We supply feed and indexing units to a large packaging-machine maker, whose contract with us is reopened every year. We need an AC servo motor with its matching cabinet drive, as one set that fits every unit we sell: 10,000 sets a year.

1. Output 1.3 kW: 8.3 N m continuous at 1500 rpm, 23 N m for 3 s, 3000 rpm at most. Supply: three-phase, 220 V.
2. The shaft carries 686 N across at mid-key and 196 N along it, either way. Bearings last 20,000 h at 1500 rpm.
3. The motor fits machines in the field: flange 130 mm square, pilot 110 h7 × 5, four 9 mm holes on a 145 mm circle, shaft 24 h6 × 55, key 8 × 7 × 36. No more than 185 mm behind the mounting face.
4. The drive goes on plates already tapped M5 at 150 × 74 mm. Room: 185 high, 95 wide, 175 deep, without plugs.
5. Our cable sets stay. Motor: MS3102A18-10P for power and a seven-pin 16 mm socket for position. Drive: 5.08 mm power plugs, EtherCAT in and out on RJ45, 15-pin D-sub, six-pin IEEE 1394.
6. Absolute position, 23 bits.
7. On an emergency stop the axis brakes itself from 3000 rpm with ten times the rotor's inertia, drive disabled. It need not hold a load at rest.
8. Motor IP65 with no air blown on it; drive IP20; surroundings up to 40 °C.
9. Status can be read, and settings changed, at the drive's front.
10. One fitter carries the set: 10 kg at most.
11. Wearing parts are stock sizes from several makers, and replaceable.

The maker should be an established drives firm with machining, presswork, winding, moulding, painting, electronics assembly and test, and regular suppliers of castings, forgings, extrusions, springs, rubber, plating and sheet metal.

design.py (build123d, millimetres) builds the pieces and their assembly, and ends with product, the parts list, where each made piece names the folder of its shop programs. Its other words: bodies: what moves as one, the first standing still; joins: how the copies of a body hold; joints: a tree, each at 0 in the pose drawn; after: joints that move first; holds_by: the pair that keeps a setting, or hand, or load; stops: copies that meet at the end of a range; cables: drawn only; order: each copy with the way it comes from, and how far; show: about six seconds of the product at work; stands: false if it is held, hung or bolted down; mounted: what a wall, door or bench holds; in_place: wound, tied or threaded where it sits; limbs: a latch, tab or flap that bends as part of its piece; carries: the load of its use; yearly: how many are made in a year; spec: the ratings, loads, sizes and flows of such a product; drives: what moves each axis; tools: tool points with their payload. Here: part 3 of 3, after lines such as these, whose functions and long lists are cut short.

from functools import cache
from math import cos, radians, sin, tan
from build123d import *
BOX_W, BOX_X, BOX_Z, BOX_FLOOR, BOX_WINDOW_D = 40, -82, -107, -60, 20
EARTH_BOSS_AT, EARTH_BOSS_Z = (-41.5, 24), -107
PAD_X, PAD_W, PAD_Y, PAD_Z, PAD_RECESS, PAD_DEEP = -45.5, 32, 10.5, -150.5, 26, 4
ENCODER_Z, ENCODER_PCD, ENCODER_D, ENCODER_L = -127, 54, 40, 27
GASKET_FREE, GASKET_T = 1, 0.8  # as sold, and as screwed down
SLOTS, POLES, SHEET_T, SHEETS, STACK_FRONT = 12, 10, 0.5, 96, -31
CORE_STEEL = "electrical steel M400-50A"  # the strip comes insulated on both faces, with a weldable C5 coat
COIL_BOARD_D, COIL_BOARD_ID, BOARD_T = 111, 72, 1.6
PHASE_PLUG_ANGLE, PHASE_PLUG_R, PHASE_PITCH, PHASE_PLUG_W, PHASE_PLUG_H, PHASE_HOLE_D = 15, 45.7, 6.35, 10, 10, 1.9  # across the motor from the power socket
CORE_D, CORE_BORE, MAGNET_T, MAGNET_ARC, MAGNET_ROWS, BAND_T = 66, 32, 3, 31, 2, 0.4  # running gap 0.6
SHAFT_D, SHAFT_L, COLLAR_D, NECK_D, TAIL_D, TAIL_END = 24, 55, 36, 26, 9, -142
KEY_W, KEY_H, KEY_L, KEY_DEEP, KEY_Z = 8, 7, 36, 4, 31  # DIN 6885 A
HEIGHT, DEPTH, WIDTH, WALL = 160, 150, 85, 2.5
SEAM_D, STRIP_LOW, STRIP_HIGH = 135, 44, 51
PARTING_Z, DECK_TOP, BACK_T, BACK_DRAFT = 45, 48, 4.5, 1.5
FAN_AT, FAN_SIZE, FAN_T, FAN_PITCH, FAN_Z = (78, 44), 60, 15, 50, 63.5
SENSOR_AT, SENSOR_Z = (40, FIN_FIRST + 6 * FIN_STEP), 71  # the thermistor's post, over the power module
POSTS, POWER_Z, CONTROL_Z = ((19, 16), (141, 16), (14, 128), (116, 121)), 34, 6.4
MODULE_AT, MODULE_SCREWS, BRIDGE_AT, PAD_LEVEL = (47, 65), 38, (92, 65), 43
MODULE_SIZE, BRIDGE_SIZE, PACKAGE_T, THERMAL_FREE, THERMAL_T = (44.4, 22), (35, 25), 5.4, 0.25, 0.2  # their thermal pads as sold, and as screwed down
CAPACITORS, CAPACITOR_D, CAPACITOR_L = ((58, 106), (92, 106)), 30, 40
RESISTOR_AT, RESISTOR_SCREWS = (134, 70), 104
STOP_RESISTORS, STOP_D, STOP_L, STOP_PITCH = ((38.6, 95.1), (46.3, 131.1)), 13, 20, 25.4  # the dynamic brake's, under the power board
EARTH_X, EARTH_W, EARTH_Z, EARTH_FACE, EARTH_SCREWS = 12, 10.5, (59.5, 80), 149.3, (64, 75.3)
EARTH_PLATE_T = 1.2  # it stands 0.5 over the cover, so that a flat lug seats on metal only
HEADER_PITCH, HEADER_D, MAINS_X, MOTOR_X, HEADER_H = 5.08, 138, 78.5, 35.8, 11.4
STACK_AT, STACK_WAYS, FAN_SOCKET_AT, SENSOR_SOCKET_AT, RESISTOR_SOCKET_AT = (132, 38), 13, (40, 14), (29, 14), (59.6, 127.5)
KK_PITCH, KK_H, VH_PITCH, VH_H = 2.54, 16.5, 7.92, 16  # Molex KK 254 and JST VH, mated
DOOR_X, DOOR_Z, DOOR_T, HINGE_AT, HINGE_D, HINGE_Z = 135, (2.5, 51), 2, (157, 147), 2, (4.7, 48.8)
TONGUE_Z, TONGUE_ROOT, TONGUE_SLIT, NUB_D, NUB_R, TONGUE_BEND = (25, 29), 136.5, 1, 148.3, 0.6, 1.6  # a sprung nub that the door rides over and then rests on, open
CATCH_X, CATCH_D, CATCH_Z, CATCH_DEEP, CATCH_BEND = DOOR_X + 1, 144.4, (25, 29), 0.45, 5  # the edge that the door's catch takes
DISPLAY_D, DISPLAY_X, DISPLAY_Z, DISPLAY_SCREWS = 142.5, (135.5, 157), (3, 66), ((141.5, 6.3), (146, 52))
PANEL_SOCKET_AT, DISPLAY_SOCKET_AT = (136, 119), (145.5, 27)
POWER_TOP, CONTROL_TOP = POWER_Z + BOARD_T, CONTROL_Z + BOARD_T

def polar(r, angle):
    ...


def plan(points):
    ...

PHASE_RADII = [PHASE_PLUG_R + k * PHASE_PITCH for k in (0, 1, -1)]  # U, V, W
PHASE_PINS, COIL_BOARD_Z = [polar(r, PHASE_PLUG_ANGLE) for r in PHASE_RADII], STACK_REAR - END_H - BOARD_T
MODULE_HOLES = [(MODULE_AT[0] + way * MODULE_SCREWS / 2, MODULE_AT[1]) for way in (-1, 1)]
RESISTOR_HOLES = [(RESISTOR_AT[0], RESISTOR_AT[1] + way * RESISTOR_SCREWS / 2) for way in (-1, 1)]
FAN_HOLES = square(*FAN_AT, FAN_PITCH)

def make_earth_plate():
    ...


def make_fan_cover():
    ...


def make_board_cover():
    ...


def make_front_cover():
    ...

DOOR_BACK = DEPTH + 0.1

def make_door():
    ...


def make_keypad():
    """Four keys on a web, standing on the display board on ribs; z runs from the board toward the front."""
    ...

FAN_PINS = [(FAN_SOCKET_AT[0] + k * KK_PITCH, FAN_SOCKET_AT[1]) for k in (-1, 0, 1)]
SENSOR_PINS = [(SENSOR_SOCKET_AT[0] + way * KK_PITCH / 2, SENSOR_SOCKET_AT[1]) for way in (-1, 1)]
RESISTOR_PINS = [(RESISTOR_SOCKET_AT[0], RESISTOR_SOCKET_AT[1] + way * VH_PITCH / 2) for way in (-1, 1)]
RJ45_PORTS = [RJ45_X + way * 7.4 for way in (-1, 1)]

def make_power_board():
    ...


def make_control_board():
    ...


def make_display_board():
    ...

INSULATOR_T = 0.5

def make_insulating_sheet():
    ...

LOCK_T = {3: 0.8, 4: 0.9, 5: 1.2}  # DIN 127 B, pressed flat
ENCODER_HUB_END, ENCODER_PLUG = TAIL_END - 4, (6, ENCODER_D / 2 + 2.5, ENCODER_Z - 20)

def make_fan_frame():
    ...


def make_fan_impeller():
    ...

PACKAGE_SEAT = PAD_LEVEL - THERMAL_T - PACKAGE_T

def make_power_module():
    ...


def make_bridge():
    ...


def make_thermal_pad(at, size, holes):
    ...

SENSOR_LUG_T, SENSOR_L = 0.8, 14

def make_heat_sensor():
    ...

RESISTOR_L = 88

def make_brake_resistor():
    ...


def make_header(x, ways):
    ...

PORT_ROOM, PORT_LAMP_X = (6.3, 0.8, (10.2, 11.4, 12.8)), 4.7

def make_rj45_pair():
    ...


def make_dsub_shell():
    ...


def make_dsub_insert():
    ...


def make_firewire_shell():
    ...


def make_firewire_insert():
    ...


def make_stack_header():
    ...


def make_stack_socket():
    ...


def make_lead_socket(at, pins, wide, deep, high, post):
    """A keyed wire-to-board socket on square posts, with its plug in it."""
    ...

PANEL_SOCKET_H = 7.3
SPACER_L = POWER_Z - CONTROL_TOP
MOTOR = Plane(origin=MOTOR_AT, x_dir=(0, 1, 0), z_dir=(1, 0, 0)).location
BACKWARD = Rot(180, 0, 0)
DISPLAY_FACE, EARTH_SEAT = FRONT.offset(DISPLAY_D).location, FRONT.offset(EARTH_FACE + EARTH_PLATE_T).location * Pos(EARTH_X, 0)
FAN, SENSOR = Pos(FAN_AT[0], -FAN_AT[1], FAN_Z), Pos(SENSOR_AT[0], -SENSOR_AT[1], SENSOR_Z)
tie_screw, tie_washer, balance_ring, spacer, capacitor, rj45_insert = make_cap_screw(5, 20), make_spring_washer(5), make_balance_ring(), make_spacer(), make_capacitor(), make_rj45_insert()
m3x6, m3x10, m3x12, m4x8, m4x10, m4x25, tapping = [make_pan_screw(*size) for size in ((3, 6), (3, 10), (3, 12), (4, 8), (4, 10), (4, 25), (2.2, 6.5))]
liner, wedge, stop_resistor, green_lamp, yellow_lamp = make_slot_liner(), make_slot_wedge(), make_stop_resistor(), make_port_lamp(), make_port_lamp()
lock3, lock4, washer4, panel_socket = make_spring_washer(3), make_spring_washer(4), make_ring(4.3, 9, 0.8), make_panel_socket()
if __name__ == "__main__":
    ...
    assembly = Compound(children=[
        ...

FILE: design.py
        make_fan_cover(),  # Fan cover-1
        make_board_cover(),  # Board cover-1
        make_front_cover(),  # Front cover-1
        make_door(),  # Door-1
        DISPLAY_FACE * make_keypad(),  # Keypad-1
        DISPLAY_FACE * Pos(0, 0, -BOARD_T) * make_display_board(),  # Display board-1
        *[DISPLAY_FACE * Pos(*at, -BOARD_T) * BACKWARD * tapping for at in DISPLAY_SCREWS],  # Display screw
        Pos(0, 0, POWER_Z) * make_power_board(),  # Power board-1
        Pos(0, 0, CONTROL_Z) * make_control_board(),  # Control board-1
        Pos(0, 0, STRIP_LOW - INSULATOR_T) * make_insulating_sheet(),  # Insulating sheet-1
        *[Pos(*at, CONTROL_TOP) * spacer for at in plan(POSTS)],  # Spacer
        *[Pos(*at, CONTROL_Z) * BACKWARD * m3x6 for at in plan(POSTS)],  # Board screw
        make_power_module(),  # Power module-1
        make_bridge(),  # Rectifier bridge-1
        make_thermal_pad(MODULE_AT, MODULE_SIZE, MODULE_HOLES),  # Module pad-1
        make_thermal_pad(BRIDGE_AT, BRIDGE_SIZE, [BRIDGE_AT]),  # Bridge pad-1
        *[Pos(*at, PACKAGE_SEAT) * BACKWARD * lock3 for at in plan([*MODULE_HOLES, BRIDGE_AT])],  # Spring washer M3
        *[Pos(*at, PACKAGE_SEAT - LOCK_T[3]) * BACKWARD * m3x12 for at in plan([*MODULE_HOLES, BRIDGE_AT])],  # Module screw
        *[Pos(*at) * capacitor for at in plan(CAPACITORS)],  # Link capacitor
        make_header(MAINS_X, 8),  # Mains header-1
        make_header(MOTOR_X, 3),  # Motor header-1
        make_lead_socket(FAN_SOCKET_AT, FAN_PINS, 8.4, 5.8, KK_H, 0.64),  # Fan socket-1
        make_lead_socket(SENSOR_SOCKET_AT, SENSOR_PINS, 5.8, 5.8, KK_H, 0.64),  # Sensor socket-1
        make_lead_socket(RESISTOR_SOCKET_AT, RESISTOR_PINS, 8.5, 11.8, VH_H, 1.14),  # Resistor socket-1
        *[Pos(*at) * stop_resistor for at in plan(STOP_RESISTORS)],  # Stop resistor
        make_stack_header(),  # Stacking header-1
        make_stack_socket(),  # Stacking socket-1
        Pos(*plan([PANEL_SOCKET_AT])[0], CONTROL_TOP) * panel_socket,  # Panel socket-1
        DISPLAY_FACE * Pos(*DISPLAY_SOCKET_AT, -BOARD_T) * BACKWARD * panel_socket,  # Panel socket-2
        make_rj45_pair(),  # Bus socket-1
        *[Pos(x, 0) * rj45_insert for x in RJ45_PORTS],  # Bus socket insert
        *[Pos(x - PORT_LAMP_X, 0) * green_lamp for x in RJ45_PORTS],  # Green port lamp
        *[Pos(x + PORT_LAMP_X, 0) * yellow_lamp for x in RJ45_PORTS],  # Yellow port lamp
        make_dsub_shell(),  # IO socket-1
        make_dsub_insert(),  # IO socket insert-1
        make_firewire_shell(),  # Encoder socket-1
        make_firewire_insert(),  # Encoder socket insert-1
        make_brake_resistor(),  # Brake resistor-1
        *[Pos(*at, DECK_TOP + 1.5) * lock4 for at in plan(RESISTOR_HOLES)],  # Spring washer M4
        *[Pos(*at, DECK_TOP + 1.5 + LOCK_T[4]) * m4x8 for at in plan(RESISTOR_HOLES)],  # Resistor screw
        FAN * make_fan_frame(),  # Fan frame-1
        FAN * make_fan_impeller(),  # Fan impeller-1
        *[Pos(*at, FAN_Z + FAN_T) * m4x25 for at in plan(FAN_HOLES)],  # Fan screw
        SENSOR * make_heat_sensor(),  # Heat sensor-1
        SENSOR * Pos(0, 0, SENSOR_LUG_T) * lock3,  # Spring washer M3-19
        SENSOR * Pos(0, 0, SENSOR_LUG_T + LOCK_T[3]) * m3x6,  # Sensor screw-1
        EARTH_SEAT * Pos(0, 0, -EARTH_PLATE_T) * make_earth_plate(),  # Earth plate-1
        *[EARTH_SEAT * Pos(0, z) * washer4 for z in EARTH_SCREWS],  # Earth washer
        *[EARTH_SEAT * Pos(0, z, 0.8) * lock4 for z in EARTH_SCREWS],  # Spring washer M4
        *[EARTH_SEAT * Pos(0, z, 0.8 + LOCK_T[4]) * m4x10 for z in EARTH_SCREWS],  # Earth screw
    ])


def at(x, y, z):
    """A point of the motor, in the product's frame."""
    return list((MOTOR * Pos(x, y, z)).position)


def copies(name, count, first=1):
    return [f"{name}-{k}" for k in range(first, first + count)]


def made(folder, material, finish, **more):
    return {"folder": folder, "material": material, "finish": finish, **more}


def bought(name, material, finish, grams, **more):
    return {"bought": name, "material": material, "finish": finish, "grams": grams, **more}


def put(names, way, travel, **more):
    return {"put": [names] if isinstance(names, str) else names, "from": way, "travel": travel, **more}


BLACK, BEIGE, DIE_CAST, CASE = "#141518 paint", "#e8d9cd plastic", "aluminium A380", "PC-ABS V0"
AHEAD, BEHIND, UP, DOWN, NEAR, FAR = [1, 0, 0], [-1, 0, 0], [0, 0, 1], [0, 0, -1], [0, -1, 0], [0, 1, 0]
STATOR_SHEETS, ROTOR_SHEETS, MAGNETS, COILS = copies("Stator lamination", SHEETS), copies("Rotor lamination", SHEETS), copies("Magnet", POLES * MAGNET_ROWS), copies("Coil", SLOTS)
INSULATORS, LINERS, WEDGES = copies("Tooth insulator", 2 * SLOTS), copies("Slot liner", SLOTS), copies("Slot wedge", SLOTS)
FRONT_BEARING_NAME, REAR_BEARING_NAME = "ball bearing 6206-2RS, 30 x 62 x 16", "ball bearing 6204-2RS, 20 x 47 x 14"
ENCODER_NAME, FAN_NAME = "absolute encoder, 23 bit, 40 mm, with spring plate, 5 V 0.1 A", "fan 60 x 60 x 15 with brushless motor and tacho lead, 12 V 2 W"
RJ45_NAME, DSUB_NAME, FIREWIRE_NAME = "shielded RJ45 socket, two ports, with transformers and lamps", "D-sub DE-15 socket, right angle", "IEEE 1394 six-pin socket, right angle"
ON_POWER_BOARD = ["Power module-1", "Rectifier bridge-1", "Link capacitor-1", "Link capacitor-2", "Mains header-1", "Motor header-1", "Fan socket-1", "Sensor socket-1", "Resistor socket-1"]
UNDER_POWER_BOARD = ["Stacking header-1", *copies("Stop resistor", 2)]
ON_CONTROL_BOARD = ["Bus socket-1", "IO socket-1", "Encoder socket-1", "Stacking socket-1", "Panel socket-1"]


def socket_cup(u, v):
    return at(BOX_X - GASKET_T + 9, v, BOX_Z + u)


def clockwise(r, angle, z):
    """A lead's way round the motor's axis."""
    return ["frame", at(*polar(r, angle), z), [0, *polar(1, angle - 90)]]


def phase_lead(k, cup, leaves, colour):
    """Half a turn round the rear bearing: long enough to be plugged in while the shield is held off."""
    r, z = PHASE_RADII[k], COIL_BOARD_Z - PHASE_PLUG_H + 3.5
    start = (Rot(0, 0, PHASE_PLUG_ANGLE) * Pos(r, -PHASE_PLUG_W / 2, z)).position
    return {"d": 2.6, "finish": colour, "through": [["frame", at(*start), [0, *polar(1, PHASE_PLUG_ANGLE - 90)]], *[clockwise(r, angle, z) for angle in (-25, -65, -105, leaves)],
                                                    ["frame", at(-60, cup[1], BOX_Z + cup[0]), NEAR], ["frame", socket_cup(*cup), NEAR]]}


def encoder_lead():
    """Three quarters of a turn round the encoder: it is plugged in while the cap is held off."""
    r, z = ENCODER_D / 2 + 3.5, ENCODER_PLUG[2]
    return {"d": 2.6, "finish": "black rubber", "through": [["frame", at(*ENCODER_PLUG), FAR], *[clockwise(r, angle, z) for angle in (30, -20, -70, -120)], clockwise(r, -180, PAD_Z),
                                                            ["frame", at(PAD_X + PAD_DEEP - GASKET_T + 9, PAD_Y, PAD_Z), NEAR]]}


def resistor_lead(k):
    (x, d), out, high = RESISTOR_PINS[k], RESISTOR_AT[0] - 12.5 + 4 * k, DECK_TOP + 13 + 4 * k
    return {"d": 2.6, "finish": "white rubber", "through": [["frame", [out, -RESISTOR_AT[1] - RESISTOR_L / 2, high], NEAR], ["frame", [out - 12, -d, high], BEHIND],
                                                            ["frame", [x + 11, -d, high], BEHIND], ["frame", [x, -d, POWER_TOP + VH_H], DOWN]]}


def fan_lead(k, colour):
    x, y = plan(FAN_PINS)[k]
    return {"d": 1.3, "finish": colour, "through": [["frame", [FAN_AT[0] - FAN_SIZE / 2, -FAN_AT[1] + 20 - 1.4 * k, FAN_Z + 9 - 1.5 * k], BEHIND], ["frame", [x, y, POWER_TOP + KK_H], DOWN]]}


def sensor_lead(k):
    (x, y), aside, z = plan(SENSOR_PINS)[k], 1.4 * k - 0.7, SENSOR_Z + 1.7
    return {"d": 1.2, "finish": "black rubber", "through": [["frame", [SENSOR_AT[0] + aside, SENSOR_L - SENSOR_AT[1], z], FAR], ["frame", [x, y - 14, z], FAR], ["frame", [x, y, POWER_TOP + KK_H], DOWN]]}


def panel_lead():
    """Eight cores in a sleeve, with a loop that lets the front cover be held 50 off while it is plugged in."""
    (x, d), (end_x, end_z), r, z = PANEL_SOCKET_AT, DISPLAY_SOCKET_AT, 8, CONTROL_TOP + 10.5
    loop = [([x + r, -d, z + r], AHEAD), ([x + 2 * r, -d - 1, z], DOWN), ([x + r, -d - 3.5, z - r], [-1, -0.2, 0]), ([x + 0.5, -d - 5, z], [0.2, -0.1, 1])]
    return {"d": 2, "finish": "grey rubber", "through": [["frame", [x, -d, CONTROL_TOP + PANEL_SOCKET_H], UP], ["frame", [x, -d, z], UP], *[["frame", *place] for place in loop],
                                                           ["frame", [end_x, -DISPLAY_D + BOARD_T + PANEL_SOCKET_H, end_z], NEAR]]}


product = {
    "name": "AC servo motor, 1.3 kW, with its servo drive",
    "yearly": 10000,
    "pieces": {
        "Front flange": made("front_flange", DIE_CAST, BLACK),
        "Housing": made("housing", "aluminium 6063-T6", BLACK),
        "Rear shield": made("rear_shield", DIE_CAST, BLACK),
        "Encoder cap": made("encoder_cap", DIE_CAST, BLACK),
        "Front seat ring": made("front_seat_ring", "steel C45", "steel"),
        "Rear seat ring": made("rear_seat_ring", "steel C45", "steel"),

        "Stator lamination": made("stator_lamination", CORE_STEEL, "steel"),
        "Rotor lamination": made("rotor_lamination", CORE_STEEL, "steel"),
        "Tooth insulator": made("tooth_insulator", "PA6-GF30 V0", "white plastic"),
        "Slot liner": made("slot_liner", "PET", "#e9e4d2 plastic", flexible=True),  # class F polyester laminate
        "Slot wedge": made("slot_wedge", "PET", "#e9e4d2 plastic", flexible=True),  # class F polyester laminate
        "Coil board": made("coil_board", "FR4", "green"),
        "Shaft": made("shaft", "steel C45", "steel"),
        "Balance ring": made("balance_ring", "aluminium 6061-T6", "aluminium"),
        "Socket cap": made("socket_cap", "LDPE", "#f2d214 plastic", flexible=True),
        "Shaft sleeve": made("shaft_sleeve", "LDPE", "#f1f1ee plastic", flexible=True),
        "Rating plate": made("rating_plate", "PET", "#e4e6e6 plastic"),
        "Warning label": made("warning_label", "PET", "#f3e6b4 plastic"),
        "Serial label": made("serial_label", "PET", "#f4f4f2 plastic"),
        "Chassis": made("chassis", DIE_CAST, "aluminium"),
        "Earth plate": made("earth_plate", "brass C260", "nickel"),
        "Fan cover": made("fan_cover", CASE, BEIGE),
        "Board cover": made("board_cover", CASE, BEIGE),
        "Front cover": made("front_cover", CASE, BEIGE),
        "Door": made("door", "PC V0", "#2b2c2e plastic"),  # smoked, so that the digits shine through
        "Keypad": made("keypad", "silicone", "grey rubber"),
        "Display board": made("display_board", "FR4", "green"),
        "Power board": made("power_board", "FR4", "green"),
        "Control board": made("control_board", "FR4", "green"),
        "Insulating sheet": made("insulating_sheet", "PC V0", "black plastic"),
        "Coil": bought("enamelled copper winding wire 1.2 mm, class F, 38 turns wound on the tooth", "copper", "copper", 59),
        "Magnet": bought("NdFeB arc magnet N38SH, R36 x R33 x 24, 31 degrees", "NdFeB", "nickel", 10.2),
        "Magnet band": bought("glass banding tape, 0.2 mm, two layers", "glass", "#d9cf9c plastic", 8),  # glass fibre in resin
        "Front bearing outer": bought(FRONT_BEARING_NAME, "bearing steel 100Cr6", "steel", 140),
        "Front bearing inner": bought(FRONT_BEARING_NAME, "bearing steel 100Cr6", "steel", 60),
        "Rear bearing outer": bought(REAR_BEARING_NAME, "bearing steel 100Cr6", "steel", 76),
        "Rear bearing inner": bought(REAR_BEARING_NAME, "bearing steel 100Cr6", "steel", 32),
        "Bore retaining ring": bought("internal circlip DIN 472 62 x 2", "spring steel", "blackened steel", 11, flexible=True),
        "Shaft retaining ring": bought("external circlip DIN 471 30 x 1.5", "spring steel", "blackened steel", 3.3, flexible=True),
        "Wave spring": bought("wave spring washer 46.4 x 39.4 x 0.7, four waves, free height 3.7, 290 N at 2.5", "spring steel", "blackened steel", 2.6, flexible=True),
        "Lip seal": bought("shaft seal 30 x 45 x 5, NBR", "rubber NBR", "black rubber", 7),
        "Front O-ring": {"bought": "ORING 115x1.5", "material": "rubber NBR"},
        "Rear O-ring": {"bought": "ORING 119x1.5", "material": "rubber NBR"},
        "Cap O-ring": {"bought": "ORING 72x1.5", "material": "rubber NBR"},
        "Key": bought("parallel key DIN 6885 A 8 x 7 x 36", "steel C45", "steel", 15),
        "Phase plug": bought("keyed header with latching right-angle plug, three poles, 6.35 pitch, 25 A 400 V", "PA6-GF30 V0", "white plastic", 4),
        "Shield screw": {"bought": "ISO4762 M5x20", "finish": "zinc steel"},
        "Spring washer M5": bought("spring washer DIN 127 B5", "spring steel", "zinc steel", 0.4),
        "Spring washer M4": bought("spring washer DIN 127 B4", "spring steel", "nickel", 0.2),
        "Spring washer M3": bought("spring washer DIN 127 B3", "spring steel", "zinc steel", 0.1),
        "Encoder body": bought(ENCODER_NAME, "aluminium", "black plastic", 55),
        "Encoder hub": bought(ENCODER_NAME, "stainless steel 304", "steel", 18),
        "Encoder centre screw": {"bought": "ISO4762 M4x12"},
        "Encoder screw": {"bought": "ISO7045 M3x6"},
        "Cap screw": {"bought": "ISO7045 M3x10", "finish": "zinc steel"},
        "Earth lug": bought("ring cable lug M4, 1.5 mm2", "copper", "tin", 1),
        "Earth lug screw": {"bought": "ISO7045 M4x8"},
        "Power gasket": bought("flange gasket for MS3102 shell size 18, 1 mm", "rubber NBR", "black rubber", 0.7),
        "Power socket": bought("circular socket MS3102A18-10P, four pins, 23 A 500 V", "aluminium", "#2a2c26 paint", 30),
        "Power socket screw": {"bought": "ISO7045 M3x10", "finish": "zinc steel"},
        "Signal gasket": bought("flange gasket for a 16 mm circular socket, 1 mm", "rubber NBR", "black rubber", 0.4),
        "Signal socket": bought("circular socket, 16 mm, seven pins, square flange", "zinc", "nickel", 14),
        "Signal socket screw": {"bought": "ISO7045 M3x6", "finish": "zinc steel"},
        "Dust cap": bought("dust cap with loop for a 16 mm circular socket", "TPE", "#2c2c2e plastic", 1),
        "Display screw": {"bought": "TAPPING 2.2x6.5"},
        "Spacer": bought("hexagon spacer M3 x 26, male and female", "brass C360", "brass", 4.5,
                         threads=[{"male": True, "d": 3, "pitch": 0.5, "from": [0, 0, SPACER_L], "to": [0, 0, SPACER_L + 7]}, {"male": False, "d": 3, "pitch": 0.5, "from": [0, 0, 0], "to": [0, 0, 7]}]),
        "Board screw": {"bought": "ISO7045 M3x6"},  # with a locking patch
        "Power module": bought("IGBT power module with gate drivers STGIPS30C60, SDIP-25L, 600 V 30 A, 60 A peak, 40 W loss", "epoxy", "black plastic", 13),
        "Rectifier bridge": bought("three-phase rectifier bridge GUO40-08NO1, 800 V 40 A, 10 W loss", "epoxy", "black plastic", 9),
        "Module pad": bought("thermal pad for SDIP-25L, 0.25 mm, 5 W/mK", "silicone", "grey rubber", 0.6),
        "Bridge pad": bought("thermal pad 35 x 25, 0.25 mm, 5 W/mK", "silicone", "grey rubber", 0.5),
        "Module screw": {"bought": "ISO7045 M3x12"},
        "Heat sensor": bought("NTC thermistor 10 kohm, insulated, in an M3 ring lug, with two leads", "copper", "tin", 1.5),
        "Sensor screw": {"bought": "ISO7045 M3x6"},
        "Stop resistor": bought("ceramic composition pulse resistor, 27 ohm, 400 J, 13 x 20", "ceramic", "#b9b4a8 paint", 6.5),
        "Link capacitor": bought("electrolytic capacitor 560 uF 400 V, snap-in, 30 x 40", "aluminium", "#1c1c22 plastic", 42),
        "Mains header": bought("shrouded power header, eight poles, 5.08 pitch, 20 A 320 V", "PA6-GF30 V0", "black plastic", 6),
        "Motor header": bought("shrouded power header, three poles, 5.08 pitch, 20 A 320 V", "PA6-GF30 V0", "black plastic", 2.5),
        "Fan socket": bought("Molex KK 254 header and plug, three poles", "PA6", "white plastic", 0.8),
        "Sensor socket": bought("Molex KK 254 header and plug, two poles", "PA6", "white plastic", 0.6),
        "Resistor socket": bought("JST VH socket and plug, two poles at 7.92", "PA6", "white plastic", 1.5),
        "Panel socket": bought("JST GH socket and plug, eight poles", "PA6", "white plastic", 0.3),
        "Stacking header": bought("stacking pin header 2 x 13, 2.54 pitch", "PBT-GF30", "black plastic", 4),
        "Stacking socket": bought("pin socket 2 x 13, 2.54 pitch", "PBT-GF30", "black plastic", 2),
        "Bus socket": bought(RJ45_NAME, "brass C260", "nickel", 10),
        "Bus socket insert": bought(RJ45_NAME, "PBT-GF30", "black plastic", 1),
        "Green port lamp": bought(RJ45_NAME, "epoxy", "#5f9a4a plastic", 0.02),
        "Yellow port lamp": bought(RJ45_NAME, "epoxy", "#d6c25a plastic", 0.02),
        "IO socket": bought(DSUB_NAME, "steel DC01", "nickel", 8),
        "IO socket insert": bought(DSUB_NAME, "PBT-GF30", "black plastic", 1),
        "Encoder socket": bought(FIREWIRE_NAME, "brass C260", "nickel", 2),
        "Encoder socket insert": bought(FIREWIRE_NAME, "PBT-GF30", "black plastic", 0.4),
        "Brake resistor": bought("aluminium-cased braking resistor, 30 ohm 60 W, with built-in thermal fuse", "aluminium", "aluminium", 150),
        "Resistor screw": {"bought": "ISO7045 M4x8"},
        "Fan frame": bought(FAN_NAME, "PBT-GF30", "black plastic", 30),
        "Fan impeller": bought(FAN_NAME, "PBT-GF30", "black plastic", 12),
        "Fan screw": {"bought": "ISO7045 M4x25"},  # with a locking patch
        "Earth washer": {"bought": "ISO7089 M4", "finish": "nickel"},
        "Earth screw": {"bought": "ISO7045 M4x10", "finish": "nickel"},
    },
    "bodies": {
        "frame": ["Front flange-1", "Housing-1", "Chassis-1"],
        "rotor": ["Shaft-1", *ROTOR_SHEETS, *copies("Balance ring", 2), *MAGNETS, "Magnet band-1", "Front bearing inner-1", "Rear bearing inner-1", "Shaft retaining ring-1", "Key-1",
                  "Encoder hub-1", "Spring washer M4-1", "Encoder centre screw-1", "Shaft sleeve-1"],
        "impeller": ["Fan impeller-1"],
        "door": ["Door-1"],
    },
    "joins": [
        ["Front flange-1", "Front seat ring-1", "overmould"], ["Rear shield-1", "Rear seat ring-1", "overmould"],
        *[[sheet, "Housing-1", "press"] for sheet in STATOR_SHEETS],  # the housing is heated and shrunk on
        *[[a, b, "weld"] for stack in (STATOR_SHEETS, ROTOR_SHEETS) for a, b in zip(stack, stack[1:])],
        *[[COILS[k % SLOTS], insulator, "tie"] for k, insulator in enumerate(INSULATORS)],  # wound round them, then varnished and baked
        *[[liner, coil, "glue"] for liner, coil in zip(LINERS, COILS)], *[[wedge, liner, "glue"] for wedge, liner in zip(WEDGES, LINERS)],  # by the varnish in which the wound stator is dipped
        *[[part, "Coil board-1", "solder"] for part in (*COILS, "Phase plug-1")],
        *[[piece, "Shaft-1", "press"] for piece in (*ROTOR_SHEETS, *copies("Balance ring", 2), "Front bearing inner-1", "Rear bearing inner-1", "Key-1", "Shaft sleeve-1")],
        *[[magnet, ROTOR_SHEETS[SHEETS * (3 - 2 * (k // POLES)) // 4], "glue"] for k, magnet in enumerate(MAGNETS)],  # each is glued to all the sheets under it
        *[["Magnet band-1", magnet, "glue"] for magnet in MAGNETS],
        ["Lip seal-1", "Front flange-1", "press"], ["Socket cap-1", "Power socket-1", "press"], ["Dust cap-1", "Signal socket-1", "press"],  # these caps and the shaft's sleeve are pulled off before use
        ["Rating plate-1", "Housing-1", "glue"], ["Warning label-1", "Encoder cap-1", "glue"], ["Insulating sheet-1", "Chassis-1", "glue"], ["Serial label-1", "Chassis-1", "glue"],
        *[[part, "Power board-1", "solder"] for part in (*ON_POWER_BOARD, *UNDER_POWER_BOARD)],
        *[[part, "Control board-1", "solder"] for part in ON_CONTROL_BOARD], ["Panel socket-2", "Display board-1", "solder"],
        ["Board cover-1", "Chassis-1", "snap"], ["Fan cover-1", "Board cover-1", "snap"], ["Front cover-1", "Fan cover-1", "snap"], ["Front cover-1", "Board cover-1", "snap"],
        ["Door-1", "Front cover-1", "snap"],  # its eyes on the hinge stubs
    ],
    "joints": [
        {"name": "shaft", "type": "hinge", "on": "frame", "moves": "rotor", "at": at(0, 0, 0), "axis": AHEAD},
        {"name": "fan", "type": "hinge", "on": "frame", "moves": "impeller", "at": list(FAN.position), "axis": UP},
        {"name": "door", "type": "hinge", "on": "frame", "moves": "door", "at": [HINGE_AT[0], -HINGE_AT[1], WIDTH / 4], "axis": UP, "range": [0, 90], "holds_by": ["Door-1", "Front cover-1"],
         "after": {"catch": CATCH_BEND, "tongue": TONGUE_BEND}},  # the pull on the door bends the catch over its ramp, and from 40 to 83 degrees its back bends the tongue
    ],
    "limbs": [{"name": "catch", "of": "Door-1", "box": [[CATCH_X - 1, -DOOR_BACK + 0.01, CATCH_Z[0] - 0.5], [CATCH_X + 1.5, -CATCH_D + 1.7, CATCH_Z[1] + 0.5]],
               "at": [CATCH_X + 0.5, -DOOR_BACK, sum(CATCH_Z) / 2], "axis": DOWN, "range": [0, CATCH_BEND]},
              {"name": "tongue", "of": "Front cover-1", "box": [[HINGE_AT[0] - TONGUE_SLIT / 2, -DEPTH - 1, TONGUE_Z[0] - TONGUE_SLIT / 2], [HEIGHT + 1, -TONGUE_ROOT - 0.01, TONGUE_Z[1] + TONGUE_SLIT / 2]],
               "at": [HEIGHT - WALL / 2, -TONGUE_ROOT, sum(TONGUE_Z) / 2], "axis": DOWN, "range": [0, TONGUE_BEND]}],
    "stops": [{"joint": "door", "at": 0, "between": ["Door-1", "Front cover-1"]}, {"joint": "door", "at": 90, "between": ["Door-1", "Front cover-1"]}],
    "drives": [
        {"joint": "shaft", "by": [STATOR_SHEETS[SHEETS // 4], MAGNETS[POLES]], "rated": 8.3, "peak": 23, "speed": 18000, "brake": False},
        {"joint": "fan", "by": ["Fan frame-1", "Fan impeller-1"], "rated": 0.003, "peak": 0.005, "speed": 27000},
    ],
    "tools": [{"on": "Shaft-1", "at": at(0, 0, KEY_Z), "payload_kg": 70}],
    "carries": [{"on": ["Shaft-1"], "newtons": 686}],
    "stands": False,
    "mounted": ["Front flange-1", "Chassis-1"],
    # Rails and leads:
    # - Mains, 3 x 220 V, 6 A: header L1, L2, L3, three 10 A fuses, varistors, bridge, precharge relay, DC link 310 V 5 A, power module, header U, V, W, 8.6 A rated and 25 A peak.
    # - Control supply, 220 V 0.1 A: header L1C, L2C, fuse, converter 12 V 0.85 A for fan and relays; from it 15 V 0.08 A for the gates, 5 V 1 A and 3.3 V 0.4 A for logic and encoder.
    # - The header's 20 A and the power socket's 23 A are for good; the peak lasts 3 s. Film capacitors lie across the link and the lines, and from the link to earth. The POWER lamp stays on until the link is drained.
    # - Winding: power socket, three leads of 1.5 mm2, plug on the coil board. Earth: the socket's fourth pin, one lead, lug in the rear shield. In the drive the sockets' shells reach the chassis through the front spacers.
    # - Encoder, 5 V 0.1 A and one data pair: CN3, its TVS array and line driver, signal socket, one lead of several cores. The two outside cables, with their plugs and the encoder's battery, are left out.
    # - Braking resistor, 12 A in pulses: chopper on the power board, B2 bridged to B3 in the cabinet's plug, two leads. A chopper that stays on raises ALARM, which drops the mains contactor; the resistor's fuse backs that up.
    # - Fan: 12 V 0.17 A, switched on the power board, two leads and its tacho. Heat sensor on the chassis: 3.3 V, two leads.
    # - Display and keys: 3.3 V, eight cores from the control board. Stop: the machine's button opens the enable input on CN2, which shuts the gates and lets the brake relay close the winding through the two
    #   stop resistors: 7 A, and 260 of their 400 J each from 3000 rpm with ten times the rotor's inertia.
    "cables": [
        phase_lead(0, (-4, -4), -140, "red rubber"), phase_lead(1, (4, -4), -145, "white rubber"), phase_lead(2, (4, 4), -150, "blue rubber"),
        {"d": 2.6, "finish": "#7fae2e rubber", "through": [["frame", at(EARTH_BOSS_AT[0], EARTH_BOSS_AT[1] - 13, EARTH_BOSS_Z + 1.8), DOWN], ["frame", at(-52, 1.5, BOX_Z - 2), NEAR], ["frame", socket_cup(-4, 4), NEAR]]},
        encoder_lead(), fan_lead(0, "black rubber"), fan_lead(1, "red rubber"), fan_lead(2, "yellow rubber"), sensor_lead(0), sensor_lead(1), resistor_lead(0), resistor_lead(1), panel_lead(),
    ],
    "order": [
        {"group": "core", "steps": [{"put": [ROTOR_SHEETS[0]]}, *[put(sheet, BEHIND, 5) for sheet in ROTOR_SHEETS[1:]]]},
        {"group": "rotor", "steps": [
            {"put": ["Shaft-1"]}, put("Balance ring-1", BEHIND, 120), put("@core", BEHIND, 115), put("Balance ring-2", BEHIND, 70),
            *[put(magnet, [0, *polar(1, k * 360 / POLES)], 15) for k, magnet in enumerate(MAGNETS)], {"put": ["Magnet band-1"], "in_place": "wound"},
            put(["Rear bearing outer-1", "Rear bearing inner-1"], BEHIND, 50)]},
        {"group": "stator", "steps": [
            {"put": [STATOR_SHEETS[0]]}, *[put(sheet, BEHIND, 5) for sheet in STATOR_SHEETS[1:]], put(LINERS, BEHIND, 60), put(INSULATORS[:SLOTS], AHEAD, 15), put(INSULATORS[SLOTS:], BEHIND, 15),
            {"put": COILS, "in_place": "wound"}, put(WEDGES, BEHIND, 70), put("Coil board-1", BEHIND, 10), put("Phase plug-1", BEHIND, 10)]},
        {"group": "housing", "steps": [{"put": ["Housing-1"]}, put("@stator", BEHIND, 75)]},
        {"group": "shield", "steps": [  # the socket comes with its leads soldered on; their contacts go through the window and then into the plug
            {"put": ["Rear seat ring-1"]}, put("Rear shield-1", BEHIND, 40),
            put("Power gasket-1", NEAR, 10), put("Power socket-1", NEAR, 20), put(copies("Spring washer M3", 4, 8), NEAR, 25), put(copies("Power socket screw", 4), NEAR, 35),
            put("Earth lug-1", AHEAD, 35), put("Spring washer M4-2", AHEAD, 35), put("Earth lug screw-1", AHEAD, 40), put("Rear O-ring-1", AHEAD, 10), put("Wave spring-1", AHEAD, 40)]},
        {"group": "cap", "steps": [
            {"put": ["Encoder cap-1"]}, put("Signal gasket-1", NEAR, 10), put("Signal socket-1", NEAR, 20), put(copies("Spring washer M3", 4, 12), NEAR, 15), put(copies("Signal socket screw", 4), NEAR, 20)]},
        {"group": "power", "steps": [{"put": ["Power board-1"]}, put(ON_POWER_BOARD, UP, 15), put(UNDER_POWER_BOARD, DOWN, 10)]},
        {"group": "control", "steps": [
            {"put": ["Control board-1"]}, put(["Bus socket-1", *copies("Bus socket insert", 2), *copies("Green port lamp", 2), *copies("Yellow port lamp", 2)], UP, 15), put(["IO socket-1", "IO socket insert-1"], UP, 15),
            put(["Encoder socket-1", "Encoder socket insert-1"], UP, 15), put(["Stacking socket-1", "Panel socket-1"], UP, 15)]},
        {"group": "display", "steps": [{"put": ["Display board-1"]}, put("Panel socket-2", FAR, 10)]},
        {"group": "front", "steps": [{"put": ["Front cover-1"]}, put("Keypad-1", FAR, 25), put("@display", FAR, 20), put(copies("Display screw", 2), FAR, 20)]},
        {"group": "drive", "steps": [
            {"put": ["Chassis-1"]}, put("Brake resistor-1", UP, 40), put(copies("Spring washer M4", 2, 3), UP, 40), put(copies("Resistor screw", 2), UP, 40),
            put(["Fan frame-1", "Fan impeller-1"], UP, 25), put(copies("Fan screw", 4), UP, 35),
            put("Heat sensor-1", UP, 20), put("Spring washer M3-19", UP, 20), put("Sensor screw-1", UP, 25), put("Serial label-1", BEHIND, 10),
            put("Insulating sheet-1", DOWN, 50), put(["Module pad-1", "Bridge pad-1"], DOWN, 50), put("@power", DOWN, 80), put(copies("Spring washer M3", 3, 16), DOWN, 55), put(copies("Module screw", 3), DOWN, 55), put(copies("Spacer", 4), DOWN, 45),
            put("@control", DOWN, 30), put(copies("Board screw", 4), DOWN, 20), put("Board cover-1", DOWN, 55), put("Fan cover-1", UP, 45), put("@front", NEAR, 50), put("Door-1", NEAR, 12),
            put("Earth plate-1", NEAR, 10), put(copies("Earth washer", 2), NEAR, 10), put(copies("Spring washer M4", 2, 5), NEAR, 10), put(copies("Earth screw", 2), NEAR, 15)]},
        {"put": ["Front seat ring-1"]}, put("Front flange-1", AHEAD, 25),
        put(["Front bearing outer-1", "Front bearing inner-1"], BEHIND, 25), put("Bore retaining ring-1", BEHIND, 10), put("Front O-ring-1", BEHIND, 15),
        put("@rotor", BEHIND, 85), put("Shaft retaining ring-1", AHEAD, 65), put("Lip seal-1", AHEAD, 60),
        put("@housing", BEHIND, 130), put(copies("Spring washer M5", 4), AHEAD, 15), put(copies("Shield screw", 4), AHEAD, 35),
        put("@shield", BEHIND, 65), put(copies("Spring washer M5", 4, 5), BEHIND, 50), put(copies("Shield screw", 4, 5), BEHIND, 70),
        put(["Encoder body-1", "Encoder hub-1"], BEHIND, 25), put("Spring washer M4-1", BEHIND, 15), put("Encoder centre screw-1", BEHIND, 25),
        put(copies("Spring washer M3", 3), BEHIND, 30), put(copies("Encoder screw", 3), BEHIND, 35),
        put("Cap O-ring-1", BEHIND, 30), put("@cap", BEHIND, 35), put(copies("Spring washer M3", 4, 4), BEHIND, 40), put(copies("Cap screw", 4), BEHIND, 50),
        put("Key-1", DOWN, 10), put("Shaft sleeve-1", AHEAD, 50), put("Socket cap-1", NEAR, 25), put("Dust cap-1", NEAR, 12), put("Rating plate-1", NEAR, 10), put("Warning label-1", BEHIND, 10),
        put("@drive", NEAR, 50),
    ],
    "show": [
        {"move": {"catch": CATCH_BEND, "tongue": TONGUE_BEND}, "seconds": 0.1}, {"move": {"door": 90}, "seconds": 0.7}, {"move": {"tongue": 0}, "seconds": 0.1},
        {"move": {"shaft": 720, "fan": 1440}, "seconds": 2, "steady": True}, {"move": {"shaft": 630, "fan": 1800}, "seconds": 0.6}, {"move": {"shaft": 540, "fan": 2160}, "seconds": 0.6},
        {"move": {"shaft": 0, "fan": 3240}, "seconds": 1.5}, {"move": {"tongue": TONGUE_BEND}, "seconds": 0.1}, {"move": {"door": 0}, "seconds": 0.6}, {"move": {"catch": 0, "tongue": 0}, "seconds": 0.1},
    ],
    "spec": {
        "grams": 9000,
        "volts": 220, "watts": 1300,
        "mates": [["Front flange-1", "PCD 145"]],
        "loads": [{"on": "Shaft-1", "newtons": 686, "way": DOWN, "at": at(0, 0, KEY_Z)}, {"on": "Shaft-1", "newtons": 196, "way": BEHIND, "at": at(0, 0, SHAFT_L)}, {"joint": "shaft", "newton_metres": 23}],
    },
}
